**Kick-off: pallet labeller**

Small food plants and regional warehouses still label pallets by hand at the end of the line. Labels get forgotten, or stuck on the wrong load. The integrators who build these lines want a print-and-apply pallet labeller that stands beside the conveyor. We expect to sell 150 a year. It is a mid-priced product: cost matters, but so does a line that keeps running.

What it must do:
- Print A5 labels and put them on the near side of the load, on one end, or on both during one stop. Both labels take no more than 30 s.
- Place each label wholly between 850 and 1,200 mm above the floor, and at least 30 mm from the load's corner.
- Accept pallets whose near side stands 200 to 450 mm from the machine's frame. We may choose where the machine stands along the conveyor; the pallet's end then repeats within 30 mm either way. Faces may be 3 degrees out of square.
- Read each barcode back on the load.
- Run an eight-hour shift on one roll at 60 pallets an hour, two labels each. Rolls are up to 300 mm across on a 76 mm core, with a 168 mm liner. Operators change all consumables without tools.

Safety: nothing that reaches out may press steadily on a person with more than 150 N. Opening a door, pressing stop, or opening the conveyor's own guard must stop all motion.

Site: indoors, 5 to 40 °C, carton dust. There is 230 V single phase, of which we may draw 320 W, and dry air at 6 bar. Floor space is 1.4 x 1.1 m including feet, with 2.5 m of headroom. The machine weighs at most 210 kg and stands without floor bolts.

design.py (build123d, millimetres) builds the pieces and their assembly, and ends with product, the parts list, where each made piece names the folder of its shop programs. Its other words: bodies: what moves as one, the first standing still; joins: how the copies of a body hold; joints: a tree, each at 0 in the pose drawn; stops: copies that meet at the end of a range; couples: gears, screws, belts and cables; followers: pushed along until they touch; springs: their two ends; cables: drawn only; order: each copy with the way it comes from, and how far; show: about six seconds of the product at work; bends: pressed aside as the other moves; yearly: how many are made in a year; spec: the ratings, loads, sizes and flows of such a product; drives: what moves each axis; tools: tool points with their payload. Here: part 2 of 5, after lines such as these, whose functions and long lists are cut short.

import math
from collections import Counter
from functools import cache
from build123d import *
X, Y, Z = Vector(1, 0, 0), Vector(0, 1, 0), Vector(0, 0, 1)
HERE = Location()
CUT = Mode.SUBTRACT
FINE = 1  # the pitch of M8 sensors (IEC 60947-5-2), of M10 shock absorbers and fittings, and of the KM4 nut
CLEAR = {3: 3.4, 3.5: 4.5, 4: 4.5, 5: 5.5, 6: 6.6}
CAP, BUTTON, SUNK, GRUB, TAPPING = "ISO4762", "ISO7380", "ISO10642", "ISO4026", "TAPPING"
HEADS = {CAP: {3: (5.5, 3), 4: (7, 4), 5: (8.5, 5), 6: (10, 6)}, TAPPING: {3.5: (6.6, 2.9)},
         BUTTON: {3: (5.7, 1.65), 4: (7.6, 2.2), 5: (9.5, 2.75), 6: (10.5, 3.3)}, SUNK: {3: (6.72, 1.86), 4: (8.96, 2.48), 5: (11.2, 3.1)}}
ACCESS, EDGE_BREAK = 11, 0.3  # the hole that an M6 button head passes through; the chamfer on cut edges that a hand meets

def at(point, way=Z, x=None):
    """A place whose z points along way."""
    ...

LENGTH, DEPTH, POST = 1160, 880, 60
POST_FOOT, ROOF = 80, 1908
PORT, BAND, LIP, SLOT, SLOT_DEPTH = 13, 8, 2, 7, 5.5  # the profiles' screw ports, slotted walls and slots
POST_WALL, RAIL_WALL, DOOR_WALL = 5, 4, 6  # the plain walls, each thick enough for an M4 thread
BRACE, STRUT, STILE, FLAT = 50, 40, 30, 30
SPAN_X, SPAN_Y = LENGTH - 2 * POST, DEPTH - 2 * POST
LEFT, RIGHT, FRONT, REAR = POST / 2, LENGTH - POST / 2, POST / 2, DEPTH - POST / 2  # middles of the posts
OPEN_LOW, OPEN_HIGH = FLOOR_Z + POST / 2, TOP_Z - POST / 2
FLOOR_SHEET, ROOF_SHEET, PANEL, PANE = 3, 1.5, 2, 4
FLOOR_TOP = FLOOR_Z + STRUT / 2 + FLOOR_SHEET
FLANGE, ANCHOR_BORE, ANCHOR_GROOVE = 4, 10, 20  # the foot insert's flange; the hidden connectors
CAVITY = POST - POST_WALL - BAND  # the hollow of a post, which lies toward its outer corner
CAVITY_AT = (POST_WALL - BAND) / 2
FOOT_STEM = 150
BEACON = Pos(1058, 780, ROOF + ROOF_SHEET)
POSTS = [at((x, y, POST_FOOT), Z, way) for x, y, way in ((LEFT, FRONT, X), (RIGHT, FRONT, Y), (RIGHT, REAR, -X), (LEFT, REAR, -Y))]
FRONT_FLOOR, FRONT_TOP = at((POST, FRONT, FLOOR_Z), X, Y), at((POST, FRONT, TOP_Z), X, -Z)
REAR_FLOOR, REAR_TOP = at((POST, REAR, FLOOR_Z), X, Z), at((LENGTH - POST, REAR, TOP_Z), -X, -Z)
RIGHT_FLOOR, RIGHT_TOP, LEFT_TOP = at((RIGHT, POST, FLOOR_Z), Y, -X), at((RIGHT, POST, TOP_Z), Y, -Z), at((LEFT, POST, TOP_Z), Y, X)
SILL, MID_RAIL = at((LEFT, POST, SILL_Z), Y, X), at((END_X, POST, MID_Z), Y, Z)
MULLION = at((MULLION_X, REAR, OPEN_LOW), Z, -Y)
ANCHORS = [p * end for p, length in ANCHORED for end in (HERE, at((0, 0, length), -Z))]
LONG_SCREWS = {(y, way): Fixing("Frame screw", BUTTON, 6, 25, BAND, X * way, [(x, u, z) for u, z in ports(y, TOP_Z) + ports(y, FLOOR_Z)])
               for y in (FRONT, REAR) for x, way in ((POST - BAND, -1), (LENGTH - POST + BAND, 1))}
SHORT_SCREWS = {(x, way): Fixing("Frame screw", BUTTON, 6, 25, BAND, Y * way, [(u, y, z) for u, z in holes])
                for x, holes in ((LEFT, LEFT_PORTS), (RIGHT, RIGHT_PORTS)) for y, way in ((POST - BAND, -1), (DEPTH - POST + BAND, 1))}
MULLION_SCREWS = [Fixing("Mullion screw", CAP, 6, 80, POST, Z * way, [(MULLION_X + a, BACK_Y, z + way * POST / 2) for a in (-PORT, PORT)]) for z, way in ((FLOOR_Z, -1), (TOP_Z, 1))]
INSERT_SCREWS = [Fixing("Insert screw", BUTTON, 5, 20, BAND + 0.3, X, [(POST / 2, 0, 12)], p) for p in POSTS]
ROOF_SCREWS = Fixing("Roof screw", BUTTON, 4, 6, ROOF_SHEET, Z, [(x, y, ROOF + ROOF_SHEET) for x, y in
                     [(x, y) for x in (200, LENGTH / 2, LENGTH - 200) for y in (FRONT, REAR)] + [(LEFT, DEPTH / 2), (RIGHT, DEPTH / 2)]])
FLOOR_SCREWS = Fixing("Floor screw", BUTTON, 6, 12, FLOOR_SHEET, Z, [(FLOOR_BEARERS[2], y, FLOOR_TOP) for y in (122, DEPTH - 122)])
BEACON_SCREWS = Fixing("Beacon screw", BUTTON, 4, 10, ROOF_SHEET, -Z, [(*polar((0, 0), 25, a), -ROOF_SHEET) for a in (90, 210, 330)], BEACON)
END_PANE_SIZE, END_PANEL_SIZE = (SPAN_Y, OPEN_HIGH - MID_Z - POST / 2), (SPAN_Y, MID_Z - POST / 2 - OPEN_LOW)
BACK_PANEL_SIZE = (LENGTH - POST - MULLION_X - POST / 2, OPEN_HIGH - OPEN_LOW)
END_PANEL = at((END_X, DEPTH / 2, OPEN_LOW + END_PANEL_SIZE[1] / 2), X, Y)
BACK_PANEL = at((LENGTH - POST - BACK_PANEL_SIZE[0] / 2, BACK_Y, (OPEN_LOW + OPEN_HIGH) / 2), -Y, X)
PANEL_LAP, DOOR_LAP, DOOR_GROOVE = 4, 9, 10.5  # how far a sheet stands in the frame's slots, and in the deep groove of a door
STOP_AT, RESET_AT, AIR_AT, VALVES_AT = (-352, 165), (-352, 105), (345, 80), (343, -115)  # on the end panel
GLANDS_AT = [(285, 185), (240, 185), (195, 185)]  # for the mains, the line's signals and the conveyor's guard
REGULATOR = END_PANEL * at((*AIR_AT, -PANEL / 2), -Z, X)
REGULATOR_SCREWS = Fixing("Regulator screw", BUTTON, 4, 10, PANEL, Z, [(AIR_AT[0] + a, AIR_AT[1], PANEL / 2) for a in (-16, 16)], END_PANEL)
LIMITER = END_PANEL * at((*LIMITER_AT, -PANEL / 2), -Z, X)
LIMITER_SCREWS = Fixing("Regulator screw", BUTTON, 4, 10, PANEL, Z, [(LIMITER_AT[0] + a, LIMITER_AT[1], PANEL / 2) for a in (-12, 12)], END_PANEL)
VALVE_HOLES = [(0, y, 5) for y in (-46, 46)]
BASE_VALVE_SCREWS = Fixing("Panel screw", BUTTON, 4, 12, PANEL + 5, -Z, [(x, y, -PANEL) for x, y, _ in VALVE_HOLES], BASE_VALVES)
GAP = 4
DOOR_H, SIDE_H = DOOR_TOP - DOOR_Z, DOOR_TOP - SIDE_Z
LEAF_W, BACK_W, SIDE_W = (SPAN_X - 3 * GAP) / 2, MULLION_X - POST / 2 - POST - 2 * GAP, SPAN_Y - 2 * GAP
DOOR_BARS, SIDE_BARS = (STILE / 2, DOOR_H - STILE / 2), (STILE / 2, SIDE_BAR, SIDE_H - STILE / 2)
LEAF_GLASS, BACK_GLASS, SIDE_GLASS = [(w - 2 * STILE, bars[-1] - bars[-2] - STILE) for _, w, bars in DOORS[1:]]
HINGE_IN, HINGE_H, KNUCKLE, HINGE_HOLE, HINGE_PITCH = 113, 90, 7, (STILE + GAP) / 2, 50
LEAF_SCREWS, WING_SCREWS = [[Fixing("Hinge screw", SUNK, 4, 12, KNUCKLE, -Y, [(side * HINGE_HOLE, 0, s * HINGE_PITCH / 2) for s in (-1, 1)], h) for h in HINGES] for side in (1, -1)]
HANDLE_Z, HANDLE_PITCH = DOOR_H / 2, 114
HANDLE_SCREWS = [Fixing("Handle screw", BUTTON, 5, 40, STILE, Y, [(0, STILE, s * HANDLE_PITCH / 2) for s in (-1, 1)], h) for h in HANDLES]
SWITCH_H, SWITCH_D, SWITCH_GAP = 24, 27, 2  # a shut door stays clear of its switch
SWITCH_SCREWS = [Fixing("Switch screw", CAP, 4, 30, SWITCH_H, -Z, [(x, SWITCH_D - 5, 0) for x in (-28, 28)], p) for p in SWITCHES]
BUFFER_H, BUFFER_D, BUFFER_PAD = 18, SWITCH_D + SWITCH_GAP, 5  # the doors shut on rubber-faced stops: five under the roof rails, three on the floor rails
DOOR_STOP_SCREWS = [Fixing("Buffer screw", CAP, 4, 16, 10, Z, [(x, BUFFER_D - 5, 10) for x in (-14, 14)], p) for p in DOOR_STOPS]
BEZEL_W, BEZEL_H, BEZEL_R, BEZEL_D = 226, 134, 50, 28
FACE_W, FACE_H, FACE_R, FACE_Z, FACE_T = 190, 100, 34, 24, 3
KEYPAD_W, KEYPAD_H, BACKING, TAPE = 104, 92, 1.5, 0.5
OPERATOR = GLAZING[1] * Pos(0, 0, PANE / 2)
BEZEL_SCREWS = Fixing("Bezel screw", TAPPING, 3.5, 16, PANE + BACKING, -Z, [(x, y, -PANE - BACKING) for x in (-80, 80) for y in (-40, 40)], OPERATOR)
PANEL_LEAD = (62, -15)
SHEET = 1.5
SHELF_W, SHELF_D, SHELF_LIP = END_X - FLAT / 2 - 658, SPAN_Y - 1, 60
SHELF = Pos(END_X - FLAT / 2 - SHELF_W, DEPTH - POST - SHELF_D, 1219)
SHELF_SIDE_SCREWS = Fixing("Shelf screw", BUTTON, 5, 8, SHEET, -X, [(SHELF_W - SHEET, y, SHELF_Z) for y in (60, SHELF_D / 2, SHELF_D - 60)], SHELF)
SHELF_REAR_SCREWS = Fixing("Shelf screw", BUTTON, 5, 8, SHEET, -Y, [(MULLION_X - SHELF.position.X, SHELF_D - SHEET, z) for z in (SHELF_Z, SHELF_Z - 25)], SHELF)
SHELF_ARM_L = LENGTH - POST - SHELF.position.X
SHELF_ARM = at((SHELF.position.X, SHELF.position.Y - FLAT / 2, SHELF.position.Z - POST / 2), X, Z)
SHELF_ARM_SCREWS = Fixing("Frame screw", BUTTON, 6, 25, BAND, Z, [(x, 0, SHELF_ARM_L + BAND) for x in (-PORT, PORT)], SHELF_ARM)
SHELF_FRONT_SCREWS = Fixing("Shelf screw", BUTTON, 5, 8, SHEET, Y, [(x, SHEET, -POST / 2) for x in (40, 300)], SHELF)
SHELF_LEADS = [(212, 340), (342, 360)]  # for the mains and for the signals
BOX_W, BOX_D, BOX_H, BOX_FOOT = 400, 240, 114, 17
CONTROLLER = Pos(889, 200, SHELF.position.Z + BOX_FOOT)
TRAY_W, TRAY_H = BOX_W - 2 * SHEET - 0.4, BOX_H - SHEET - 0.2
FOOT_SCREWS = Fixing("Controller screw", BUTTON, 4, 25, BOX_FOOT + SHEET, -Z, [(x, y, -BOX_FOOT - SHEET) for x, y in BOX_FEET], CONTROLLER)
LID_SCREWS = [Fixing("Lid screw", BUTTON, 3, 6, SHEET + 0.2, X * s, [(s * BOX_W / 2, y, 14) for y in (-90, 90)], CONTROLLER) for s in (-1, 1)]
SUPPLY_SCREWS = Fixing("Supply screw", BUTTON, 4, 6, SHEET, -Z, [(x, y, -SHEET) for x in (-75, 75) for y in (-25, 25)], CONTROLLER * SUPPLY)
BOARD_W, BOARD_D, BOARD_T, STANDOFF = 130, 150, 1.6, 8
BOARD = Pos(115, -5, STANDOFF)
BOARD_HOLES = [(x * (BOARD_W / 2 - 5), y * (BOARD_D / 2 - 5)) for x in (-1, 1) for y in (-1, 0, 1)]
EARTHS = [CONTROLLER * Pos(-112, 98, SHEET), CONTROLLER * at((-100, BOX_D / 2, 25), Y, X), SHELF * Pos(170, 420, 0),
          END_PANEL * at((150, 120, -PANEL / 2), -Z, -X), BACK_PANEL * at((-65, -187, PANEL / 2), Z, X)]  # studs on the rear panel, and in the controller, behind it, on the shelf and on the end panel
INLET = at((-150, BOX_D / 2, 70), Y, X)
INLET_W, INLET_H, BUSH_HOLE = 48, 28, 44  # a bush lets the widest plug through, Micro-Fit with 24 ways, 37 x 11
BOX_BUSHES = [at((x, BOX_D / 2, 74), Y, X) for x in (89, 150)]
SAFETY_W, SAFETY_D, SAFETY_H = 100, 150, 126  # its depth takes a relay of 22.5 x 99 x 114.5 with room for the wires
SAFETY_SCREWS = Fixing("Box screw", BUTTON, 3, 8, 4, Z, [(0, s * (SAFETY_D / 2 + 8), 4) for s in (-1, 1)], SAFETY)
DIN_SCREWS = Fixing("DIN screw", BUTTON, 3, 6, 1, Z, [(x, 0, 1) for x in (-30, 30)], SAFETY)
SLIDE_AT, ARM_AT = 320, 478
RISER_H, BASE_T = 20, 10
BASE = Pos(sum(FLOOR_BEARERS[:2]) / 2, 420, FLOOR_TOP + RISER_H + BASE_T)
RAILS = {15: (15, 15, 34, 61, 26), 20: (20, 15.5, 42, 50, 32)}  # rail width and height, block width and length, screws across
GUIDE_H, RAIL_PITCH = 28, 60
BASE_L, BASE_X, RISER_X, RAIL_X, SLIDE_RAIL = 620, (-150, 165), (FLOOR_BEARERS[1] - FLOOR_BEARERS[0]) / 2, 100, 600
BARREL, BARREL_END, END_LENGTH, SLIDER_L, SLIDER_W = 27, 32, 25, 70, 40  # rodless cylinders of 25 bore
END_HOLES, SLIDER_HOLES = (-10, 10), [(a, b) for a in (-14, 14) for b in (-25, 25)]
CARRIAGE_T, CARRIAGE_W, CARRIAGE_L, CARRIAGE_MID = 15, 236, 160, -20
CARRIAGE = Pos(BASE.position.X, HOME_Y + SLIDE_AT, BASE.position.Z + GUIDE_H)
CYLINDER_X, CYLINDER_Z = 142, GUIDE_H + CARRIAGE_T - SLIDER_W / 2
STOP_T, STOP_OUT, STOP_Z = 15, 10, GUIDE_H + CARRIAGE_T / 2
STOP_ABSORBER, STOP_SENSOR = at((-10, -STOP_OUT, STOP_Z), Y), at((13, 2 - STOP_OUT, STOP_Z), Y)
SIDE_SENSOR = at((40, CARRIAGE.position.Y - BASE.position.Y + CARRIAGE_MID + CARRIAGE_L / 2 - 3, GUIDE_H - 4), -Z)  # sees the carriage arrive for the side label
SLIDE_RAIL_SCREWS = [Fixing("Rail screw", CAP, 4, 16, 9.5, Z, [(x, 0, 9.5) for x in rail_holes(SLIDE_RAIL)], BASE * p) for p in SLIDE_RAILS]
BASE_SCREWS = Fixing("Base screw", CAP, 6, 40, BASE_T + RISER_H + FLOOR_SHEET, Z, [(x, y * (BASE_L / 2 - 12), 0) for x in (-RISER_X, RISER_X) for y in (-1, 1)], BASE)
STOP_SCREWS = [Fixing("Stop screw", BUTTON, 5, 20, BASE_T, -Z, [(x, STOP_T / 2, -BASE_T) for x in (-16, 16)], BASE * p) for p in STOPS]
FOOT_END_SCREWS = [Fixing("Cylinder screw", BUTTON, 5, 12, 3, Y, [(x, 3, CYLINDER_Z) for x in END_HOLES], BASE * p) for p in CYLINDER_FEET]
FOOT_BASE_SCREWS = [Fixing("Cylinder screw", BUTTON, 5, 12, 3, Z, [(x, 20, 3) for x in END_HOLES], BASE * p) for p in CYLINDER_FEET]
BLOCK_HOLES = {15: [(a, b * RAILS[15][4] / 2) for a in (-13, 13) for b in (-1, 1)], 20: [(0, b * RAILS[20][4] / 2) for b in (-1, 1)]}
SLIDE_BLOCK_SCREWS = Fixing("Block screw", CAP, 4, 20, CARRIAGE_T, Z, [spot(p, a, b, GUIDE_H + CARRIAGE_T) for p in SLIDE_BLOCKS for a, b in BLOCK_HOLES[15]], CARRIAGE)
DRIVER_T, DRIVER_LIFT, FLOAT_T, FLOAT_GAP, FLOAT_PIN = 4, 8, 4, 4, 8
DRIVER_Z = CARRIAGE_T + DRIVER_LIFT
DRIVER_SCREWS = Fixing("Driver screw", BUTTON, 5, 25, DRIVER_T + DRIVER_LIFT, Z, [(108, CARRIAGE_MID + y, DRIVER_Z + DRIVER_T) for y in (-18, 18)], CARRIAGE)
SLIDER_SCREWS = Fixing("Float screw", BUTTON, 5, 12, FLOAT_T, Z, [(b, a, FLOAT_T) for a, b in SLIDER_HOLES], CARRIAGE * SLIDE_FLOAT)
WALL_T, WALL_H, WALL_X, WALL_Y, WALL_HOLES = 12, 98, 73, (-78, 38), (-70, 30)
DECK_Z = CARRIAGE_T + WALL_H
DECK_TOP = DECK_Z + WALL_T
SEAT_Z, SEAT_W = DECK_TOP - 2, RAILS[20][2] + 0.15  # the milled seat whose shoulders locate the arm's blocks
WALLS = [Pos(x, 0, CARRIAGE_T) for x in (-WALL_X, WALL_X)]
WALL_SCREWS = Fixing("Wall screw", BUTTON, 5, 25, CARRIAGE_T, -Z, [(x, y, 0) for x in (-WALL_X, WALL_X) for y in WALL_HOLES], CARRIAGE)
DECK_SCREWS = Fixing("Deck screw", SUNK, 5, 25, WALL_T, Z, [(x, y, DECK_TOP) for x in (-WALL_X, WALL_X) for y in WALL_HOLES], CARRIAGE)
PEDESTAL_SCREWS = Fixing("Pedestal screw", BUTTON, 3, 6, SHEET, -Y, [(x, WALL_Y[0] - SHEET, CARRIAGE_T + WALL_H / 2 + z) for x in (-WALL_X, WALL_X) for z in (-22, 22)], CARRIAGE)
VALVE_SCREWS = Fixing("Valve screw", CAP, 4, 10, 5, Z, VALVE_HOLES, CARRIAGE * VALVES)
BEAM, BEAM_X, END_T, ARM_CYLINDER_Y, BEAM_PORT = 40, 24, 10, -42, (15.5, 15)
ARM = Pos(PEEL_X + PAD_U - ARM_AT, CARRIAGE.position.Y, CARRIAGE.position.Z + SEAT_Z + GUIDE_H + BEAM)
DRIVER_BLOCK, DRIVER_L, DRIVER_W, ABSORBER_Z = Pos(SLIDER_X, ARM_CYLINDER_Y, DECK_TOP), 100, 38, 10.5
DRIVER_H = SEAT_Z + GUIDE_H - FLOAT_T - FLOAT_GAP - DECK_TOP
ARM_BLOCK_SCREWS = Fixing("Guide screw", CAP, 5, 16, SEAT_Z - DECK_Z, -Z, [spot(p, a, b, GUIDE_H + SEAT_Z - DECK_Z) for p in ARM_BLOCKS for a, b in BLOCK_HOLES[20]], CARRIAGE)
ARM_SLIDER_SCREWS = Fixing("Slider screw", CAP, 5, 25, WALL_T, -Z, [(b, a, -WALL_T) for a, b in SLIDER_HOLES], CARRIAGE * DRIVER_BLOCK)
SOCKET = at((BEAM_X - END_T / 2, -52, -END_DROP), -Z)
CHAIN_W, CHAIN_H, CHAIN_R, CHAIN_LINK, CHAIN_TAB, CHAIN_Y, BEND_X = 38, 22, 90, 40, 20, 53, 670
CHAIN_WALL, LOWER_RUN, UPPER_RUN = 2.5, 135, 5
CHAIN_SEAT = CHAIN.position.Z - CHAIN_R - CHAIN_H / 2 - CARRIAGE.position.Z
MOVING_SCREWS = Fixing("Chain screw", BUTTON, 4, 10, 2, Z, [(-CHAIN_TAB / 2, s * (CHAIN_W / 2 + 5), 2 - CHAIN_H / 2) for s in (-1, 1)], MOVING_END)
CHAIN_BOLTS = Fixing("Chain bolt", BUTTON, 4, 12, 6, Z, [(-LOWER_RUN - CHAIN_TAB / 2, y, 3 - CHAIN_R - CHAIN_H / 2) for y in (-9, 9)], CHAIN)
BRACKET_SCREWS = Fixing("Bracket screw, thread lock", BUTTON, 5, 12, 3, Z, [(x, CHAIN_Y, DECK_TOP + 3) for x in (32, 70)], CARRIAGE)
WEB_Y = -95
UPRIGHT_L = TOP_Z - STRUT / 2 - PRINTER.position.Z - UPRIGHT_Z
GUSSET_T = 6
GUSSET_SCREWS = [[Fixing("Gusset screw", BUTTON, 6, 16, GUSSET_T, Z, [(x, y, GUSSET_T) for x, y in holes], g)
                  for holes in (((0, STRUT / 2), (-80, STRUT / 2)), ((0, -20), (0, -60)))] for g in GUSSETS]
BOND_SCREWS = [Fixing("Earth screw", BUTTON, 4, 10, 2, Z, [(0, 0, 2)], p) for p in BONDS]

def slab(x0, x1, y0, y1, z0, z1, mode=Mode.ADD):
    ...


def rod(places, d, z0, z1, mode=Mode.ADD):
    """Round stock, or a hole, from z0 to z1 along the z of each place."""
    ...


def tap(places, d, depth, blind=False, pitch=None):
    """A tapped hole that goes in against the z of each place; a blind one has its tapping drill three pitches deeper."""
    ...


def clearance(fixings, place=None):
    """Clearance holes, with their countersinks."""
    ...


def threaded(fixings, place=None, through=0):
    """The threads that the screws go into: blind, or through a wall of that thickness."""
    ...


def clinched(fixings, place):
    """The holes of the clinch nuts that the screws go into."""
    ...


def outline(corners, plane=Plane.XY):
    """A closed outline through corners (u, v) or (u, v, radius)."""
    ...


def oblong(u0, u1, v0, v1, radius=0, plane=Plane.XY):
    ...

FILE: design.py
def bent(points, thickness, radius, plane):
    """The section of a bent sheet: one face runs through the points, and the metal lies to its left."""
    points = [Vector(p) for p in points]
    lefts = [Z.cross((b - a).normalized()) for a, b in zip(points, points[1:])]
    near, far = [], []
    for p, a, b in zip(points, lefts[:1] + lefts, lefts + lefts[-1:]):
        q, turn = p + (a + b) * (thickness / (1 + a.dot(b))), round(a.cross(b).Z, 6)
        near.append((p.X, p.Y, (radius + thickness * (turn > 0)) * (turn != 0)))
        far.append((q.X, q.Y, (radius + thickness * (turn < 0)) * (turn != 0)))
    return outline(near + far[::-1], plane)


def sweep_along(sketch, way, start, end, mode=Mode.ADD):
    """Extrudes a sketch that lies through the origin from start to end along way."""
    return extrude(Pos(way * start) * sketch, end - start, dir=way, mode=mode)


def turned(profile, mode=Mode.ADD):
    """Revolves a half section of (radius, z) corners about z."""
    return revolve(outline(profile, Plane.XZ), Axis.Z, mode=mode)


def stepped(steps, lead=0.5):
    """The half section of a shaft of (diameter, from, to) steps, with a lead-in at both ends."""
    side = [(d / 2, z) for d, z0, z1 in steps for z in (z0, z1)]
    (r0, z0), (r1, z1) = side[0], side[-1]
    return list(dict.fromkeys([(0, z0), (r0 - lead, z0), (r0, z0 + lead), *side[1:-1], (r1, z1 - lead), (r1 - lead, z1), (0, z1)]))


def bored(steps, lead=0.5):
    """The half section of a bore of (diameter, from, to) steps, with a lead-in at both mouths."""
    return stepped(steps)[:1] + [(steps[0][0] / 2 + lead, steps[0][1])] + stepped(steps, lead)[2:-2] + [(steps[-1][0] / 2 + lead, steps[-1][2])] + stepped(steps)[-1:]


def ring(outside, bore, z0, z1):
    with BuildPart() as part:
        rod(HERE, outside, z0, z1)
        rod(HERE, bore, z0, z1, CUT)
    return part.part


def wrapped(wheels, shift, closed=False):
    """The line of a band over wheels (u, v, radius; positive if it passes clockwise), shifted to its left."""
    wheels = [(Vector(u, v), r + shift) for u, v, r in wheels]
    runs = []
    for (a, ra), (b, rb) in zip(wheels, wheels[1:] + wheels[:closed]):
        along, lean = (b - a).normalized(), (ra - rb) / (b - a).length
        left = along * lean + Z.cross(along) * math.sqrt(1 - lean ** 2)
        runs.append((a + left * ra, b + left * rb))
    edges = [Edge.make_line(*run) for run in runs]
    for (p, q), (r, _) in zip(runs, runs[1:] + runs[:closed]):
        if (r - q).length > 1e-4:
            edges.append(Edge.make_tangent_arc(q, (q - p).normalized(), r))
    return edges, runs[0][0], runs[-1][1]


def strip(wheels, thickness, width):
    """Paper or film that lies on its rollers."""
    wheels = [(u, v, r + math.copysign(thickness / 2, r)) for u, v, r in wheels]
    (left, a, b), (right, c, d) = wrapped(wheels, thickness / 2), wrapped(wheels, -thickness / 2)
    with BuildPart() as part:
        sweep_along(Plane.XZ * Face(Wire([*left, *right, Edge.make_line(a, c), Edge.make_line(b, d)])), Y, WEB_Y - width / 2, WEB_Y + width / 2)
    return part.part


def belt(wheels, thickness, y0, y1, edge=0):
    with BuildPart() as part:
        sweep_along(Plane.XZ * Face(Wire(wrapped(wheels, thickness, True)[0]), [Wire(wrapped(wheels, 0, True)[0])]), Y, y0, y1)
        if edge:
            fillet([e for f in part.faces().filter_by(Axis.Y) for e in f.edges()], edge)
    return part.part


# ================================================================ Extruded sections
def profile(w, h, slots, screw_ports=(), wall=2.5, cavity=12, port=5):
    """A hollow section. slots: for each slotted face (0 is +x, 90 is +y), where its slots lie; screw_ports: each port, and the point that its rib runs to."""
    reach = {a: (h if a % 180 else w) / 2 - (BAND if a in slots else wall) for a in (0, 90, 180, 270)}
    with BuildSketch() as section:
        RectangleRounded(w, h, 2)
        with Locations(((reach[0] - reach[180]) / 2, (reach[90] - reach[270]) / 2)):
            RectangleRounded(reach[0] + reach[180], reach[90] + reach[270], 1, mode=CUT)
        for centre, root in screw_ports:
            with Locations(centre):
                Circle(5)
            if root:
                with Locations((Vector(centre) + Vector(root)) / 2):
                    Rectangle(math.dist(centre, root), 3, rotation=math.degrees(math.atan2(root[1] - centre[1], root[0] - centre[0])))
        for angle, offsets in slots.items():
            face = (h if angle % 180 else w) / 2
            with Locations(*[Rot(0, 0, angle) * Pos(face, v) for v in offsets]):
                Rectangle(2 * SLOT_DEPTH, SLOT, mode=CUT)
            with Locations(*[Rot(0, 0, angle) * Pos(face - (LIP + SLOT_DEPTH) / 2, v) for v in offsets]):
                RectangleRounded(SLOT_DEPTH - LIP, cavity, 0.6, mode=CUT)
        if screw_ports:
            with Locations(*[centre for centre, _ in screw_ports]):
                Circle(port / 2, mode=CUT)
    return section.sketch


INNER_SLOTS = {0: (-PORT, PORT), 90: (-PORT, PORT)}
RAIL_PORTS = [(a, b) for a in (-PORT, PORT) for b in (-PORT, PORT)]


@cache
def post_section():
    return profile(POST, POST, INNER_SLOTS, wall=POST_WALL)


@cache
def rail_section():
    """Two webs run from wall to wall through the screw ports."""
    return profile(POST, POST, INNER_SLOTS, [((x, y), (-28 if x > 0 else 22.5, y)) for x, y in RAIL_PORTS], wall=RAIL_WALL)


@cache
def flat_section(slotted):
    return profile(POST, FLAT, {0: (0,), 180: (0,)} if slotted else {}, [((x, 0), (math.copysign(22.5 if slotted else 28, x), 0)) for x in (-PORT, PORT)], wall=7 if slotted else 2.5)


@cache
def door_section(side=1):
    """A slot faces x on that side, and a deep groove for the pane lies opposite."""
    with BuildSketch() as section:
        add(profile(STILE, STILE, {0: (0,), 180: (0,)}, [((0, 0), (-7.5, 0)), ((0, 0), (7.5, 0))], wall=DOOR_WALL, cavity=18))
        with Locations((-side * 5.25, 0)):
            Rectangle(4.5, SLOT + 4)
        with Locations((-side * STILE / 2, 0)):
            Rectangle(2 * DOOR_GROOVE, SLOT, mode=CUT)
    return section.sketch


@cache
def beam_section():
    with BuildSketch() as section:
        add(profile(BEAM, BEAM, {0: (0,), 180: (0,)}, wall=6))
        with GridLocations(2 * BEAM_PORT[0], 2 * BEAM_PORT[1], 2, 2):
            Circle(2.1, mode=CUT)
    return section.sketch


@cache
def brace_section():
    with BuildSketch() as section:
        RectangleRounded(BRACE, BRACE, 2)
        RectangleRounded(BRACE - 5, BRACE - 5, 1, mode=CUT)
        for angle in (45, -45):
            Rectangle(BRACE * 1.3, 2.5, rotation=angle)
        Circle(9.5)
        Circle(ANCHOR_BORE / 2, mode=CUT)
    return section.sketch


@cache
def strut_section():
    """40 x 40, with four 8 mm slots."""
    half = [(21, 4.1), (17, 4.1), (17, 10, 0.6), (14, 10, 0.6), (8.5, 4.5, 0.6)]
    slot = outline(half + [(c[0], -c[1], *c[2:]) for c in half[::-1]])
    with BuildSketch() as section:
        RectangleRounded(STRUT, STRUT, 2)
        for angle in (0, 90, 180, 270):
            add(slot, rotation=angle, mode=CUT)
        with GridLocations(30, 30, 2, 2):
            RectangleRounded(5, 5, 1, mode=CUT)
        Circle(ANCHOR_BORE / 2, mode=CUT)
    return section.sketch


# ================================================================ Frame
def anchor_threads(place, members):
    tap([place.inverse() * ANCHORS[k] for k in members], 8, BAND + 0.5)


def post(k, long_screws, short_screws, anchors, hinges):
    place, fixings = POSTS[k], [long_screws, short_screws] + [SHELF_ARM_SCREWS] * (k == 1)
    heads = [p for f in fixings for p in f.places]
    if k in (0, 3):  # the jig drills four access holes at the sill too
        heads += [Pos(0, 0, 2 * PORT) * p for p in short_screws.places[-2:]]
    mouths = [place.inverse() * p * Pos(0, 0, POST - BAND) for p in heads]
    with BuildPart() as part:
        extrude(post_section(), ROOF - POST_FOOT)
        clearance(fixings, place)
        rod(mouths, ACCESS, 0, -POST / 2, CUT)
        with Locations(*[p * Pos(0, 0, -EDGE_BREAK / 2) for p in mouths]):
            Cone(ACCESS / 2, ACCESS / 2 + EDGE_BREAK, EDGE_BREAK, mode=CUT)
        clearance(INSERT_SCREWS[k])
        anchor_threads(place, anchors)
        threaded([LEAF_SCREWS[h] for h in hinges], place, through=POST_WALL)
    return part.part


def make_front_left_post():
    return post(0, LONG_SCREWS[FRONT, -1], SHORT_SCREWS[LEFT, -1], (0, 4), ())


def make_front_right_post():
    return post(1, LONG_SCREWS[FRONT, 1], SHORT_SCREWS[RIGHT, -1], (1, 6), (2, 3))


def make_rear_right_post():
    return post(2, LONG_SCREWS[REAR, 1], SHORT_SCREWS[RIGHT, 1], (3, 7), ())


def make_rear_left_post():
    return post(3, LONG_SCREWS[REAR, -1], SHORT_SCREWS[LEFT, 1], (2, 5), (4, 5, 6, 7))


def end_threads(points, length, d=6, depth=22):
    tap([at((*p, z), way) for p in points for z, way in ((0, -Z), (length, Z))], d, depth)


def rail(length, place, anchors=(), passed=(), switches=(), roof=False, earth=()):
    with BuildPart() as part:
        extrude(rail_section(), length)
        end_threads(RAIL_PORTS, length)
        if anchors:
            anchor_threads(place, anchors)
        clearance(list(passed), place)
        threaded(list(switches), place)
        threaded([ROOF_SCREWS] * roof, place, through=RAIL_WALL)
        threaded(list(earth), place, through=BAND)
    return part.part


def make_front_floor_rail():
    return rail(SPAN_X, FRONT_FLOOR, (8, 10, 12), switches=DOOR_STOP_SCREWS[5:7])


def make_rear_floor_rail():
    return rail(SPAN_X, REAR_FLOOR, (9, 11, 13), MULLION_SCREWS[:1], DOOR_STOP_SCREWS[7:])


def make_right_floor_rail():
    return rail(SPAN_Y, RIGHT_FLOOR, earth=BOND_SCREWS[:1])


def make_front_roof_rail():
    return rail(SPAN_X, FRONT_TOP, (14, 16), switches=SWITCH_SCREWS[:2] + DOOR_STOP_SCREWS[:3], roof=True)


def make_rear_roof_rail():
    return rail(SPAN_X, REAR_TOP, (15, 17), MULLION_SCREWS[1:], SWITCH_SCREWS[2:3] + DOOR_STOP_SCREWS[3:4], roof=True)


def make_left_roof_rail():
    return rail(SPAN_Y, LEFT_TOP, switches=SWITCH_SCREWS[3:] + DOOR_STOP_SCREWS[4:5], roof=True)


def make_right_roof_rail():
    return rail(SPAN_Y, RIGHT_TOP, roof=True)


def make_mullion():
    with BuildPart() as part:
        extrude(rail_section(), OPEN_HIGH - OPEN_LOW)
        end_threads([p for p in RAIL_PORTS if p[0] < 0], OPEN_HIGH - OPEN_LOW)
        threaded(SHELF_REAR_SCREWS, MULLION, through=BAND)
    return part.part


def make_sill():
    with BuildPart() as part:
        extrude(flat_section(False), SPAN_Y)
        end_threads([(-PORT, 0), (PORT, 0)], SPAN_Y)
    return part.part


def make_mid_rail():
    with BuildPart() as part:
        extrude(flat_section(True), SPAN_Y)
        end_threads([(-PORT, 0), (PORT, 0)], SPAN_Y)
        threaded(SHELF_SIDE_SCREWS, MID_RAIL, through=7)
    return part.part


def make_shelf_arm():
    with BuildPart() as part:
        extrude(flat_section(True), SHELF_ARM_L)
        tap([Pos(x, 0, SHELF_ARM_L) for x in (-PORT, PORT)], 6, 22)
        threaded(SHELF_FRONT_SCREWS, SHELF_ARM, through=7)
    return part.part


def anchored(section, length, core):
    """A member that slips over an anchor at each end; a set screw from below locks it in the anchor's groove."""
    holes = [at((-core, 0, z), -X) for z in (ANCHOR_GROOVE, length - ANCHOR_GROOVE)]
    with BuildPart() as part:
        extrude(section, length)
        tap(holes, 5, core - 3)
        rod(holes, CLEAR[5], 1, BRACE / 2, CUT)
    return part.part


def make_long_brace():
    return anchored(brace_section(), SPAN_X, 9.5)


def make_short_brace():
    return anchored(brace_section(), SPAN_Y, 9.5)


def make_bearer():
    return anchored(strut_section(), SPAN_Y, 8.5)


def make_upright():
    with BuildPart() as part:
        extrude(strut_section(), UPRIGHT_L)
    return part.part


def make_gusset():
    with BuildPart() as part:
        extrude(outline([(20, 38, 3), (-98, 38, 3), (-98, 2, 3), (-20, -76, 3), (20, -76, 3)]), GUSSET_T)
        clearance(GUSSET_SCREWS[0])
    return part.part


def spigot(size, radius):
    return oblong(CAVITY_AT - size / 2, CAVITY_AT + size / 2, CAVITY_AT - size / 2, CAVITY_AT + size / 2, radius)

def make_foot_insert():
    with BuildPart() as part:
        sweep_along(oblong(-POST / 2, POST / 2, -POST / 2, POST / 2, 2), Z, -FLANGE, 0)
        extrude(spigot(CAVITY - 0.6, 4), 21)
        tap(Pos(0, 0, 21), 12, 21 + FLANGE)
        threaded(INSERT_SCREWS[0], through=17)
    return part.part


def make_post_cap():
    with BuildPart() as part:
        extrude(oblong(-POST / 2, POST / 2, -POST / 2, POST / 2, 2), 3)
        chamfer(part.edges().group_by(Axis.Z)[-1], 1)
        sweep_along(spigot(CAVITY + 0.06, 3), Z, -8, 0)
        sweep_along(spigot(CAVITY - 4, 1), Z, -8, 0, CUT)
    return part.part


def make_levelling_foot():
    with BuildPart() as part:
        with BuildSketch():
            SlotOverall(170, 40)
            Circle(46)
            with Locations((-66, 0), (66, 0)):
                Circle(6.5, mode=CUT)  # for M10 floor anchors, where a site asks for them; the machine stands by its own weight
        extrude(amount=5)
        turned([(0, 5), (39, 5), (39, 17, 3), (30, 25, 8), (10, 30), (10, 33), (0, 33)])
        with BuildSketch(Plane.XY.offset(33)):
            RegularPolygon(7, 6, major_radius=False)
        extrude(amount=7)
        rod(HERE, 12, 33, FOOT_STEM)
    return part.part


def make_anchor():
    with BuildPart() as part:
        turned(stepped([(8, -BAND, 0), (ANCHOR_BORE - 0.1, 0, ANCHOR_GROOVE - 3), (7, ANCHOR_GROOVE - 3, ANCHOR_GROOVE + 3), (ANCHOR_BORE - 0.1, ANCHOR_GROOVE + 3, 30)]))
        socket(30, 5, 4)
    return part.part


def make_slot_nut():
    with BuildPart() as part:
        slab(-10, 10, -6.5, 6.5, -8, -3)
        slab(-10, 10, -3.9, 3.9, -3, -0.5)
        with Locations((6.5, 0, -9)):  # the sprung ball that keeps it in place
            Sphere(2.5)
        rod(HERE, 6, 0, -8, CUT)
    return part.part


def make_floor():
    with BuildPart() as part:
        extrude(oblong(POST + 1, LENGTH - POST - 1, POST + 1, DEPTH - POST - 1, 3), FLOOR_SHEET)
        clearance([BASE_SCREWS, FLOOR_SCREWS], Pos(0, 0, FLOOR_TOP - FLOOR_SHEET))
        with BuildSketch():
            with Locations((820, 590)), GridLocations(20, 0, 13, 1):
                SlotOverall(90, 8, rotation=90)
        extrude(amount=FLOOR_SHEET, mode=CUT)
    return part.part


def make_roof():
    x0, x1, y0, y1, edge = POST + 1, LENGTH - POST - 1, POST + 1, DEPTH - POST - 1, 23
    with BuildPart() as part:
        extrude(outline([(x0, edge, 2), (x1, edge, 2), (x1, y0, 1), (LENGTH - edge, y0, 2), (LENGTH - edge, y1, 2), (x1, y1, 1),
                         (x1, DEPTH - edge, 2), (x0, DEPTH - edge, 2), (x0, y1, 1), (edge, y1, 2), (edge, y0, 2), (x0, y0, 1)]), ROOF_SHEET)
        clearance([ROOF_SCREWS, BEACON_SCREWS], Pos(0, 0, ROOF))
        rod(Pos(0, 0, -ROOF) * BEACON, 20.5, 0, -ROOF_SHEET, CUT)
    return part.part


# ================================================================ Panels and doors
def infill(size, thickness, lap=PANEL_LAP):
    """A sheet that stands in the slots round an opening."""
    w, h = size[0] / 2 + lap, size[1] / 2 + lap
    sweep_along(oblong(-w, w, -h, h, 3), Z, -thickness / 2, thickness / 2)


def plain_infill(size, thickness, lap=PANEL_LAP):
    with BuildPart() as part:
        infill(size, thickness, lap)
    return part.part


def gasket(size, thickness, lap=PANEL_LAP):
    """Its legs are drawn free, and the sheet squeezes them by 15 per cent."""
    w, h, mouth = size[0] / 2, size[1] / 2, SLOT - (SLOT - thickness) / 0.85
    with BuildPart() as part:
        slab(-w - lap - 1, w + lap + 1, -h - lap - 1, h + lap + 1, -SLOT / 2, SLOT / 2)
        slab(-w - lap, w + lap, -h - lap, h + lap, -mouth / 2, mouth / 2, CUT)
        slab(3 - w, w - 3, 3 - h, h - 3, -SLOT, SLOT, CUT)
    return part.part


def make_left_pane():
    return plain_infill(LEAF_GLASS, PANE, DOOR_LAP)


def make_right_pane():
    with BuildPart() as part:
        infill(LEAF_GLASS, PANE, DOOR_LAP)
        rod([Pos(s.position.X, s.position.Y) for s in BEZEL_SCREWS.seats], 6, -PANE, PANE, CUT)
        rod(Pos(PANEL_LEAD), 12, -PANE, PANE, CUT)
    return part.part


def make_rear_pane():
    return plain_infill(BACK_GLASS, PANE, DOOR_LAP)


def make_end_pane():
    return plain_infill(END_PANE_SIZE, PANE)


def make_side_panel():
    return plain_infill(SIDE_GLASS, PANEL, DOOR_LAP)


def make_rear_panel():
    with BuildPart() as part:
        infill(BACK_PANEL_SIZE, PANEL)
        rod(BACK_PANEL.inverse() * EARTHS[4], 4, 0, -PANEL, CUT)
    return part.part


def make_end_panel():
    with BuildPart() as part:
        infill(END_PANEL_SIZE, PANEL)
        rod([Pos(STOP_AT), Pos(RESET_AT)], 22.5, -PANEL, PANEL, CUT)  # IEC 60947-5-1 control units
        rod([Pos(p) for p in GLANDS_AT], 16.5, -PANEL, PANEL, CUT)
        rod(Pos(AIR_AT), 15, -PANEL, PANEL, CUT)
        rod(END_PANEL.inverse() * EARTHS[3], 4, 0, -PANEL, CUT)
        clearance([REGULATOR_SCREWS, LIMITER_SCREWS, BASE_VALVE_SCREWS], END_PANEL)
    return part.part


def stile(height, bars, hinged=False, handle=False, side=1):
    """An upright of a door: its outer edge faces x on that side, and the outside of the door faces -y."""
    with BuildPart() as part:
        extrude(door_section(side), height)
        corners = [at((side * (STILE / 2 - SLOT_DEPTH), 0, z), X * side) for z in bars]
        rod(corners, CLEAR[6], 0, -STILE, CUT)
        rod(corners, ACCESS, 0, STILE, CUT)
        if hinged:
            tap([at((0, -STILE / 2, z + s * HINGE_PITCH / 2), -Y) for z in (HINGE_IN, height - HINGE_IN) for s in (-1, 1)], 4, DOOR_WALL + 0.5)
        if handle:
            rod([at((0, 0, HANDLE_Z + s * HANDLE_PITCH / 2), Y) for s in (-1, 1)], CLEAR[5], -STILE, STILE, CUT)
    return part.part


def make_hinge_stile():
    return stile(DOOR_H, DOOR_BARS, hinged=True)


def make_handle_stile():
    return stile(DOOR_H, DOOR_BARS, handle=True, side=-1)


def make_side_hinge_stile():
    return stile(SIDE_H, SIDE_BARS, hinged=True, side=-1)


def make_side_lock_stile():
    return stile(SIDE_H, SIDE_BARS)


def door_rail(width):
    with BuildPart() as part:
        extrude(door_section(), width - 2 * STILE)
        end_threads([(0, 0)], width - 2 * STILE, depth=20)
    return part.part


def make_leaf_rail():
    return door_rail(LEAF_W)


def make_rear_door_rail():
    return door_rail(BACK_W)


def make_side_door_rail():
    return door_rail(SIDE_W)


def hinge_half(side):
    """The leaf (1) has one knuckle and the headed pin, the wing (-1) the other knuckle."""
    with BuildPart() as part:
        slab(0, side * (HINGE_HOLE + 6), 0, KNUCKLE, -HINGE_H / 2, HINGE_H / 2)
        rod(HERE, 2 * KNUCKLE + 0.6, 0, side * HINGE_H, CUT)
        rod(HERE, 2 * KNUCKLE, 0, -side * HINGE_H / 2)
        if side > 0:
            turned(stepped([(8, 0, 30), (11, 30, 34)], 0))
        else:
            turned(stepped([(8.1, 0, 29.9), (11.2, 29.9, 34.1)], 0), CUT)
        clearance((LEAF_SCREWS if side > 0 else WING_SCREWS)[0])
    return part.part


def make_handle():
    half = HANDLE_PITCH / 2
    with BuildPart() as part:
        sweep_along(bent([(0, -half - 7), (-38, -half - 7), (-38, half + 7), (0, half + 7)][::-1], 14, 3, Plane.YZ), X, -8, 8)
        threaded(HANDLE_SCREWS[0])
    return part.part


def make_door_switch():
    with BuildPart() as part:
        extrude(oblong(-36, 36, 0, SWITCH_D, 3), SWITCH_H)
        clearance(SWITCH_SCREWS[0])
    return part.part


def make_door_stop():
    with BuildPart() as part:
        extrude(oblong(-22, 22, BUFFER_PAD, BUFFER_D, 2), BUFFER_H)
        rod(DOOR_STOP_SCREWS[0].seats, 8, 0, BUFFER_H, CUT)
        clearance(DOOR_STOP_SCREWS[0])
    return part.part


def make_door_buffer():
    with BuildPart() as part:
        slab(-20, 20, 0, BUFFER_PAD, 2, BUFFER_H)
    return part.part


def make_door_magnet():
    with BuildPart() as part:
        slab(-24, 24, (STILE - SLOT) / 2 + 0.05, (STILE + SLOT) / 2 - 0.05, -SLOT_DEPTH, 0)
        slab(-24, 24, 0, STILE, 0, GAP - 1)
    return part.part


def make_panel_bezel():
    with BuildPart() as part:
        extrude(oblong(-BEZEL_W / 2, BEZEL_W / 2, -BEZEL_H / 2, BEZEL_H / 2, BEZEL_R), BEZEL_D)
        fillet(part.edges().group_by(Axis.Z)[-1], 9)
        extrude(oblong(3 - BEZEL_W / 2, BEZEL_W / 2 - 3, 3 - BEZEL_H / 2, BEZEL_H / 2 - 3, BEZEL_R - 3), FACE_Z - 3, mode=CUT)
        sweep_along(oblong(-FACE_W / 2, FACE_W / 2, -FACE_H / 2, FACE_H / 2, FACE_R), Z, FACE_Z, BEZEL_D, CUT)
        slab(-36, 36, -38, 38, 0, BEZEL_D, CUT)
        bosses = [Pos(s.position.X, s.position.Y) for s in BEZEL_SCREWS.seats]
        rod(bosses, 9, 0, FACE_Z - 2)
        rod(bosses, 2.8, 0, 14, CUT)
    return part.part


def keypad_outline(grow):
    w, h = KEYPAD_W / 2 + grow, KEYPAD_H / 2 + grow
    with BuildSketch() as sketch:
        with BuildLine():
            for s in (-1, 1):
                ThreePointArc((s * (w - 10), -h), (s * w, 0), (s * (w - 10), h))
                Line((10 - w, s * h), (w - 10, s * h))
        make_face()
    return sketch.sketch


def make_panel_face(thickness=FACE_T):
    with BuildPart() as part:
        extrude(oblong(0.4 - FACE_W / 2, FACE_W / 2 - 0.4, 0.4 - FACE_H / 2, FACE_H / 2 - 0.4, FACE_R - 0.4), thickness)
        extrude(keypad_outline(0.3), thickness, dir=Z, mode=CUT)
    return part.part


def make_keypad():
    with BuildPart() as part:
        extrude(keypad_outline(0), FACE_T, dir=Z)
        slab(-35, 35, -37, 37, -12, 0)
        slab(-31, 31, 4, 40, 1, FACE_T, CUT)
        rod([Pos(-18 + x, -22 + y) for x, y in ((0, 11), (0, -11), (-11, 0), (11, 0), (0, 0), (35, 9), (35, -9), (47, 0))], 8, FACE_T, FACE_T + 1)
    return part.part


def make_display():
    with BuildPart() as part:
        slab(-31, 31, 4, 40, 1, FACE_T)
    return part.part


def make_panel_backing():
    with BuildPart() as part:
        extrude(oblong(-100, 100, -55, 55, 30), BACKING)
        clearance(BEZEL_SCREWS, OPERATOR * Pos(0, 0, -PANE - BACKING))
        rod(Pos(PANEL_LEAD), 10, 0, BACKING, CUT)
    return part.part


def make_beacon_base():
    with BuildPart() as part:
        turned([(6, -6), (10, -6), (10, 0), (35, 0), (35, 16, 3), (16, 22), (12.5, 34), (12.5, 66), (31, 70, 2), (31, 104), (0, 104), (0, 90), (6, 90)])
        threaded(BEACON_SCREWS)
    return part.part


LAMP_H = 58


def make_beacon_lamp():
    with BuildPart() as part:
        turned([(0, 0), (31, 0), (31, 4), (30, 5), (30, LAMP_H - 5), (31, LAMP_H - 4), (31, LAMP_H), (0, LAMP_H)])
    return part.part


def make_beacon_cap():
    with BuildPart() as part:
        turned([(0, 0), (32, 0), (32, 17, 5), (0, 20)])
    return part.part


def control_button(head, high):
    with BuildPart() as part:
        turned([(0, -45), (10, -45), (10, -14), (11, -14), (11, 0), (15, 0), (15, 8), (10, 8), (10, high - 11), (head / 2, high - 11), (head / 2, high - 1, 4), (0, high)])
    return part.part


def make_cable_gland():
    with BuildPart() as part:
        turned([(4.5, -8), (8, -8), (8, 0), (10.5, 0), (10.5, 20), (7.6, 25), (4.5, 25)])
    return part.part


def make_regulator():
    with BuildPart() as part:
        slab(-22, 22, -22, 22, 0, 44)
        rod(at((0, 0, 22), Y), 36, 22, 95)
        rod(at((0, 0, 22), -Y), 30, 22, 65)
        rod(HERE, 32, 44, 54)
        rod(HERE, 13, -16, 0)  # G1/4 coupling plug
        rod(HERE, 7, -16, 10, CUT)
        threaded(REGULATOR_SCREWS, REGULATOR)
    return part.part


def make_limiter():
    with BuildPart() as part:
        slab(-18, 18, -18, 18, 0, 36)
        rod(at((0, 0, 18), Y), 28, 18, 55)  # the sealed cap over its setting
        rod(HERE, 27, 36, 46)
        threaded(LIMITER_SCREWS, LIMITER)
    return part.part


# ================================================================ Shelf, controller and safety box
def tray(x0, x1, y0, y1, sides, ends):
    """A sheet on z = 0 with lips that stand up (down, if negative) from its x sides and y ends; the corners stay open."""
    relief, up = 2 * SHEET + 1, 1 if sides > 0 else -1
    sweep_along(bent([(x0, sides), (x0, 0), (x1, 0), (x1, sides)][::up], SHEET, SHEET, Plane.XZ), Y, y0 + relief, y1 - relief)
    sweep_along(bent([(y0, ends), (y0, 0), (y1, 0), (y1, ends)][::up], SHEET, SHEET, Plane.YZ), X, x0 + relief, x1 - relief)


def make_shelf():
    with BuildPart() as part:
        tray(0, SHELF_W, 0, SHELF_D, -SHELF_LIP / 2, -SHELF_LIP)
        clearance([SHELF_SIDE_SCREWS, SHELF_REAR_SCREWS, SHELF_FRONT_SCREWS, FOOT_SCREWS], SHELF)
        clinched([SAFETY_SCREWS, DIN_SCREWS], SHELF)
        rod(SHELF.inverse() * EARTHS[2], 4, 0, -SHEET, CUT)
        rod([Pos(p) for p in SHELF_LEADS], BUSH_HOLE, 0, -SHEET, CUT)
    return part.part


def make_controller_tray():
    with BuildPart() as part:
        tray(-TRAY_W / 2, TRAY_W / 2, -BOX_D / 2, BOX_D / 2, 22, TRAY_H)
        clinched([FOOT_SCREWS, *LID_SCREWS], CONTROLLER)
        rod([CONTROLLER.inverse() * p for p in EARTHS[:2]], 4, 0, -SHEET, CUT)
        clearance(SUPPLY_SCREWS, CONTROLLER)
        rod([BOARD * Pos(p) for p in BOARD_HOLES], 4.2, 0, -STANDOFF, CUT)
        rod(BOX_BUSHES, BUSH_HOLE, 0, -SHEET, CUT)
        with Locations(INLET):
            Box(INLET_W + 0.2, INLET_H + 0.2, 4 * SHEET, mode=CUT)
        with BuildSketch():  # the cooling air comes in between the feet
            with Locations((-50, -80)), GridLocations(12, 0, 13, 1):
                SlotOverall(50, 4, rotation=90)
        extrude(amount=SHEET, mode=CUT)
    return part.part


def make_controller_lid():
    with BuildPart() as part:
        sweep_along(bent([(BOX_W / 2, 4), (BOX_W / 2, BOX_H), (-BOX_W / 2, BOX_H), (-BOX_W / 2, 4)], SHEET, SHEET, Plane.XZ), Y, -BOX_D / 2, BOX_D / 2)
        clearance(LID_SCREWS)
        with BuildSketch(Plane.YZ.offset(BOX_W / 2)):  # vents
            with Locations((0, 62)), GridLocations(12, 0, 13, 1):
                SlotOverall(50, 4, rotation=90)
        extrude(amount=-SHEET, mode=CUT)
    return part.part


def make_fascia():
    with BuildPart() as part:
        extrude(oblong(7 - BOX_W / 2, BOX_W / 2 - 7, 5, BOX_H - 6, 2), SHEET)
    return part.part


def make_power_supply():
    with BuildPart() as part:
        slab(-107.5, 107.5, -57.5, 57.5, 0, 30)
        slab(92, 107.5, -50, 50, 16, 30, CUT)
        rod(Pos(-50, 0, 30), 56, 0, -1, CUT)
        threaded(SUPPLY_SCREWS)
    return part.part


def make_main_board():
    with BuildPart() as part:
        extrude(oblong(-BOARD_W / 2, BOARD_W / 2, -BOARD_D / 2, BOARD_D / 2), BOARD_T)
        rod([Pos(p) for p in BOARD_HOLES], 3.2, 0, BOARD_T, CUT)
    return part.part


def make_mains_inlet():
    with BuildPart() as part:
        slab(-INLET_W / 2, INLET_W / 2, -INLET_H / 2, INLET_H / 2, -36, 0)
        slab(-INLET_W / 2 - 2, INLET_W / 2 + 2, -INLET_H / 2 - 2, INLET_H / 2 + 2, 0, 3)
        slab(-20, 4, -9, 9, -12, 3, CUT)  # IEC 60320 C14
        slab(10, 20, -9, 9, 3, 6)
        for s in (-1, 1):
            sweep_along(outline([(s * INLET_W / 2, -SHEET - 0.1), (s * (INLET_W / 2 + 0.6), -SHEET - 0.1), (s * INLET_W / 2, -8)], Plane.XZ), Y, -5, 5)
    return part.part


def make_mains_plug():
    """IEC 60320 C13."""
    with BuildPart() as part:
        slab(-20, 4, -9, 9, -12, 3)
        sweep_along(oblong(-22, 6, -11, 11, 3), Z, 3, 32)
        rod(Pos(-8, 0), 12, 32, 45)
    return part.part


def make_earth_lug():
    with BuildPart() as part:
        rod(HERE, 8, 0, 1)
        slab(0, 9, -2, 2, 0, 1)
        rod(at((0, 0, 2), X), 4, 7, 15)
        rod(HERE, 4.3, 0, 1, CUT)
    return part.part


def cable_bush(hole):
    """Its four fingers snap out behind the sheet."""
    r, catch = hole / 2 - 0.05, -SHEET - 0.1
    with BuildPart() as part:
        turned([(r - 1.2, -6), (r - 0.4, -6), (r + 0.4, catch), (r, catch), (r, 0), (r + 2, 0), (r + 2, 2), (r - 1.2, 2, 1.5)])
        slab(-hole, hole, -1, 1, -6, 0, CUT)
        slab(-1, 1, -hole, hole, -6, 0, CUT)
    return part.part


def cable_clip(width):
    half = width / 2
    with BuildPart() as part:
        slab(-14, 14, -half - 6, half + 6, 0, 2)
        sweep_along(oblong(-half - 2, half + 2, 0, 14, 2, Plane.YZ), X, -5, 5)
        slab(-5, 5, -half, half, 2, 12, CUT)
    return part.part


def make_safety_box():
    w, d = SAFETY_W / 2, SAFETY_D / 2
    with BuildPart() as part:
        extrude(oblong(-w, w, -d, d, 8), SAFETY_H)
        fillet(part.edges().group_by(Axis.Z)[-1], 7)
        extrude(oblong(-12, 12, -d - 15, d + 15, 6), 4)
        extrude(oblong(2.5 - w, w - 2.5, 2.5 - d, d - 2.5, 5.5), SAFETY_H - 4, mode=CUT)
        clearance(SAFETY_SCREWS)
        sweep_along(oblong(-34, 34, 18, 56, 10, Plane.YZ), X, 0, w, CUT)  # cable entry
    return part.part


def make_din_rail():
    """EN 60715 top hat, 35 x 7.5."""
    with BuildPart() as part:
        sweep_along(bent([(-17.5, 6.5), (-13.5, 6.5), (-13.5, 0), (13.5, 0), (13.5, 6.5), (17.5, 6.5)], 1, 0.2, Plane.YZ), X, -40, 40)
        clearance(DIN_SCREWS)
    return part.part


def din_module(x0, x1, depth, high):
    with BuildPart() as part:
        slab(x0, x1, -depth / 2, depth / 2, 4, high)
        slab(x0, x1, -15.5, 15.5, 4, 7.5, CUT)
        slab(x0, x1, -17.5, 17.5, 6.5, 7.5, CUT)
    return part.part


# ================================================================ Base slide and carriage
def rail_outline(size, play=0):
    w, h = RAILS[size][0] / 2 + play, RAILS[size][1] + play
    half = [(w, 0), (w, 4 + play), (w - 2, 6 + play), (w - 2, 9 - play), (w, 11 - play), (w, h)]
    return outline(half + [(-u, v) for u, v in half[::-1]], Plane.YZ)


def guide_rail(size, length, screws):
    with BuildPart() as part:
        sweep_along(rail_outline(size), X, -length / 2, length / 2)
        clearance(screws)
        rod(screws.seats, HEADS[CAP][screws.d][0] + 0.8, 0, 10, CUT)
    return part.part


def guide_block(size, d):
    _, _, w, length, _ = RAILS[size]
    with BuildPart() as part:
        slab(10 - length / 2, length / 2 - 10, -w / 2, w / 2, 5, GUIDE_H)
        slab(-length / 2, length / 2, 0.5 - w / 2, w / 2 - 0.5, 5, GUIDE_H - 1)  # end caps and wipers
        sweep_along(rail_outline(size, 0.05), X, -length, length, CUT)
        tap([Pos(a, b, GUIDE_H) for a, b in BLOCK_HOLES[size]], d, 2 * d - 1)
    return part.part


def cylinder(length, port, switches=False):
    """The barrel of a rodless cylinder, along z; each end has an elbow with its throttle."""
    half = BARREL_END / 2
    with BuildPart() as part:
        rod(HERE, BARREL, -length / 2, length / 2)
        for s in (-1, 1):
            sweep_along(oblong(-half, half, -half, half, 3), Z, s * (length / 2 - END_LENGTH), s * length / 2)
            rod(at((0, 0, s * (length / 2 - 14)), Y * port), 11, half, half + 12)
            if switches:
                slab(8, 14, port * half, port * (half + 3), s * (length / 2 - END_LENGTH), s * (length / 2 - 3))
            tap([at((x, 0, s * length / 2), Z * s) for x in END_HOLES], 5, 12)
    return part.part


def make_slider():
    with BuildPart() as part:
        sweep_along(oblong(-SLIDER_W / 2, SLIDER_W / 2, -SLIDER_W / 2, SLIDER_W / 2 - 3, 2), Z, -SLIDER_L / 2, SLIDER_L / 2)
        rod(HERE, BARREL + 0.1, -SLIDER_L, SLIDER_L, CUT)
        tap([at((a, -SLIDER_W / 2, b), -Y) for a, b in SLIDER_HOLES], 5, 11.5)
    return part.part


def make_absorber():
    with BuildPart() as part:
        turned(stepped([(8, 0, 4), (10, 4, 46)]))
    return part.part


def make_proximity_switch():
    with BuildPart() as part:
        turned(stepped([(8, 0, 32), (6, 32, 40)]))
    return part.part


def make_base_plate():
    with BuildPart() as part:
        sweep_along(oblong(*BASE_X, -BASE_L / 2, BASE_L / 2, 5), Z, -BASE_T, 0)
        clearance([BASE_SCREWS, *STOP_SCREWS], BASE)
        threaded([*SLIDE_RAIL_SCREWS, *FOOT_BASE_SCREWS, BOND_SCREWS[1]], BASE, through=BASE_T)
        rod(SIDE_SENSOR, 8, 0, 40, CUT)
    return part.part


def make_riser():
    with BuildPart() as part:
        slab(-STRUT / 2, STRUT / 2, -BASE_L / 2, BASE_L / 2, -RISER_H / 2, RISER_H / 2)
        rod([Pos(0, s.position.Y) for s in BASE_SCREWS.seats[:2]], CLEAR[6], -RISER_H, RISER_H, CUT)
    return part.part


def make_stop_block():
    with BuildPart() as part:
        sweep_along(outline([(-25, 0), (25, 0), (25, 48, 5), (-25, 48, 5)], Plane.XZ), Y, 0, STOP_T)
        rod(STOP_ABSORBER, 10, 0, 40, CUT)
        rod(STOP_SENSOR, 8, 0, 40, CUT)
        threaded(STOP_SCREWS[0])
    return part.part


def make_cylinder_foot():
    with BuildPart() as part:
        sweep_along(bent([(0, CYLINDER_Z + 12), (0, 0), (29, 0)], 3, 3, Plane.YZ), X, -18, 18)
        clearance([FOOT_END_SCREWS[0], FOOT_BASE_SCREWS[0]])
    return part.part


def make_carriage_plate():
    with BuildPart() as part:
        extrude(oblong(-CARRIAGE_W / 2, CARRIAGE_W / 2, CARRIAGE_MID - CARRIAGE_L / 2, CARRIAGE_MID + CARRIAGE_L / 2, 5), CARRIAGE_T)
        clearance([SLIDE_BLOCK_SCREWS, WALL_SCREWS])
        threaded([DRIVER_SCREWS, VALVE_SCREWS], CARRIAGE, through=CARRIAGE_T)
    return part.part


def make_driver_plate():
    half = [(98, 28, 3), (118, 28, 3), (CYLINDER_X + 10, 10, 3)]
    with BuildPart() as part:
        sweep_along(outline([(x, CARRIAGE_MID + y, r) for x, y, r in half] + [(x, CARRIAGE_MID - y, r) for x, y, r in half[::-1]]), Z, DRIVER_Z, DRIVER_Z + DRIVER_T)
        rod(DRIVER_SCREWS.seats, CLEAR[5], 0, -DRIVER_T, CUT)
        tap(Pos(CYLINDER_X, CARRIAGE_MID, DRIVER_Z + DRIVER_T), 6, DRIVER_T)
    return part.part


def make_float_plate():
    with BuildPart() as part:
        extrude(oblong(-32, 32, -SLIDER_W / 2, SLIDER_W / 2, 3), FLOAT_T)
        with BuildSketch():
            SlotOverall(FLOAT_PIN + 2.1, FLOAT_PIN + 0.1, rotation=90)
        extrude(amount=FLOAT_T, mode=CUT)
        clearance(SLIDER_SCREWS)
    return part.part


def make_float_stud():
    """It stands on the float plate's axes; its pin stops 1 mm short of the slider."""
    top = FLOAT_T + FLOAT_GAP
    with BuildPart() as part:
        turned(stepped([(FLOAT_PIN, 1, top), (6, top, top + 4)]))
        with BuildSketch(Plane.XY.offset(top - 3)):
            RegularPolygon(5, 6, major_radius=False)
        extrude(amount=3)
    return part.part


def make_pedestal_wall():
    with BuildPart() as part:
        slab(-WALL_T / 2, WALL_T / 2, *WALL_Y, 0, WALL_H)
        tap([at((0, y, z), way) for y in WALL_HOLES for z, way in ((0, -Z), (WALL_H, Z))], 5, 15, blind=True)
        threaded(PEDESTAL_SCREWS, CARRIAGE * WALLS[0])
    return part.part


def make_pedestal_deck():
    half, socket_home = WALL_X + 8, (CARRIAGE.inverse() * Pos(ARM_AT, 0) * ARM * SOCKET).position
    with BuildPart() as part:
        sweep_along(outline([(-half, WALL_Y[0], 2), (half, WALL_Y[0], 2), (half, 70, 3), (20, 70, 3), (20, WALL_Y[1], 6), (-half, WALL_Y[1], 2)]), Z, DECK_Z, DECK_TOP)
        slab(-half, half, -SEAT_W / 2, SEAT_W / 2, SEAT_Z, DECK_TOP, CUT)
        rod(Pos(socket_home.X, socket_home.Y), 14, DECK_Z, DECK_TOP, CUT)  # clears the scanner's socket when the arm is home
        clearance([DECK_SCREWS, ARM_BLOCK_SCREWS, ARM_SLIDER_SCREWS], CARRIAGE)
        threaded(BRACKET_SCREWS, CARRIAGE, through=WALL_T)
    return part.part


def make_pedestal_cover():
    half = WALL_X + WALL_T / 2
    with BuildPart() as part:
        sweep_along(oblong(-half, half, CARRIAGE_T + 1, DECK_TOP - 1, 2, Plane.XZ), Y, WALL_Y[0] - SHEET, WALL_Y[0])
        clearance(PEDESTAL_SCREWS)
    return part.part


def valve_terminal(count):
    with BuildPart() as part:
        slab(-7 * count, 7 * count, -52, 52, 0, 5)
        slab(-7 * count, 7 * count, -40, 40, 5, 26)
        with Locations((0, 0, 40)), GridLocations(14, 0, count, 1):
            Box(13, 76, 28)
        rod([Pos(p) for p in VALVE_HOLES], CLEAR[4], 0, -5, CUT)
    return part.part

def make_driver_block():
    with BuildPart() as part:
        slab(-DRIVER_L / 2, DRIVER_L / 2, -DRIVER_W / 2, DRIVER_W / 2, 0, DRIVER_H)
        threaded(ARM_SLIDER_SCREWS, through=DRIVER_H)
        tap(Pos(0, 0, DRIVER_H), 6, DRIVER_H)
        tap([at((s * DRIVER_L / 2, 0, ABSORBER_Z), X * s) for s in (-1, 1)], 10, 39, blind=True, pitch=FINE)
    return part.part


def make_chain_bracket():
    with BuildPart() as part:
        sweep_along(bent([(22, DECK_TOP), (140, DECK_TOP), (212, CHAIN_SEAT - 3), (275, CHAIN_SEAT - 3)], 3, 3, Plane.XZ), Y, CHAIN_Y - 17, CHAIN_Y + 17)
        clearance([BRACKET_SCREWS, CHAIN_BOLTS], CARRIAGE)
    return part.part


def chain_links(places):
    """Leaves a cross bar inside and outside at each link, and a seam in its side plates."""
    with Locations(*places):
        Box(CHAIN_LINK / 2, CHAIN_W - 2 * CHAIN_WALL, 2 * CHAIN_H, mode=CUT)
        with Locations((0, -CHAIN_W / 2), (0, CHAIN_W / 2)):
            Box(1.5, 1.5, 2 * CHAIN_H, mode=CUT)


def make_chain():
    path = [(-LOWER_RUN, -CHAIN_R), (CHAIN_R, -CHAIN_R), (CHAIN_R, CHAIN_R), (-UPPER_RUN, CHAIN_R)]
    band = lambda high: bent([(u + high / 2 * (u > 0), v + math.copysign(high / 2, v)) for u, v in path], high, CHAIN_R - high / 2, Plane.XZ)
    turns = round(math.pi * CHAIN_R / CHAIN_LINK)
    joints = [at((-k * CHAIN_LINK, 0, s * CHAIN_R), Z * s, X) for run, s in ((UPPER_RUN, 1), (LOWER_RUN, -1)) for k in range(1, run // CHAIN_LINK + 1)]
    with BuildPart() as part:
        sweep_along(band(CHAIN_H), Y, -CHAIN_W / 2, CHAIN_W / 2)
        sweep_along(band(CHAIN_H - 4), Y, CHAIN_WALL - CHAIN_W / 2, CHAIN_W / 2 - CHAIN_WALL, CUT)
        chain_links(joints + [Rot(0, 180 * k / turns, 0) * Pos(0, 0, CHAIN_R) for k in range(turns + 1)])
        slab(-LOWER_RUN - CHAIN_TAB, 1 - LOWER_RUN, -CHAIN_W / 2, CHAIN_W / 2, -CHAIN_R - CHAIN_H / 2, 3 - CHAIN_R - CHAIN_H / 2)
        clearance(CHAIN_BOLTS)
    return part.part


def make_chain_end():
    w, h = CHAIN_W / 2, CHAIN_H / 2
    with BuildPart() as part:
        slab(0, CHAIN_LINK, -w, w, -h, h)
        slab(0, CHAIN_LINK, CHAIN_WALL - w, w - CHAIN_WALL, 2 - h, h - 2, CUT)
        slab(-CHAIN_TAB, 1, -w - 10, w + 10, -h, 2 - h)
        clearance(MOVING_SCREWS)
    return part.part
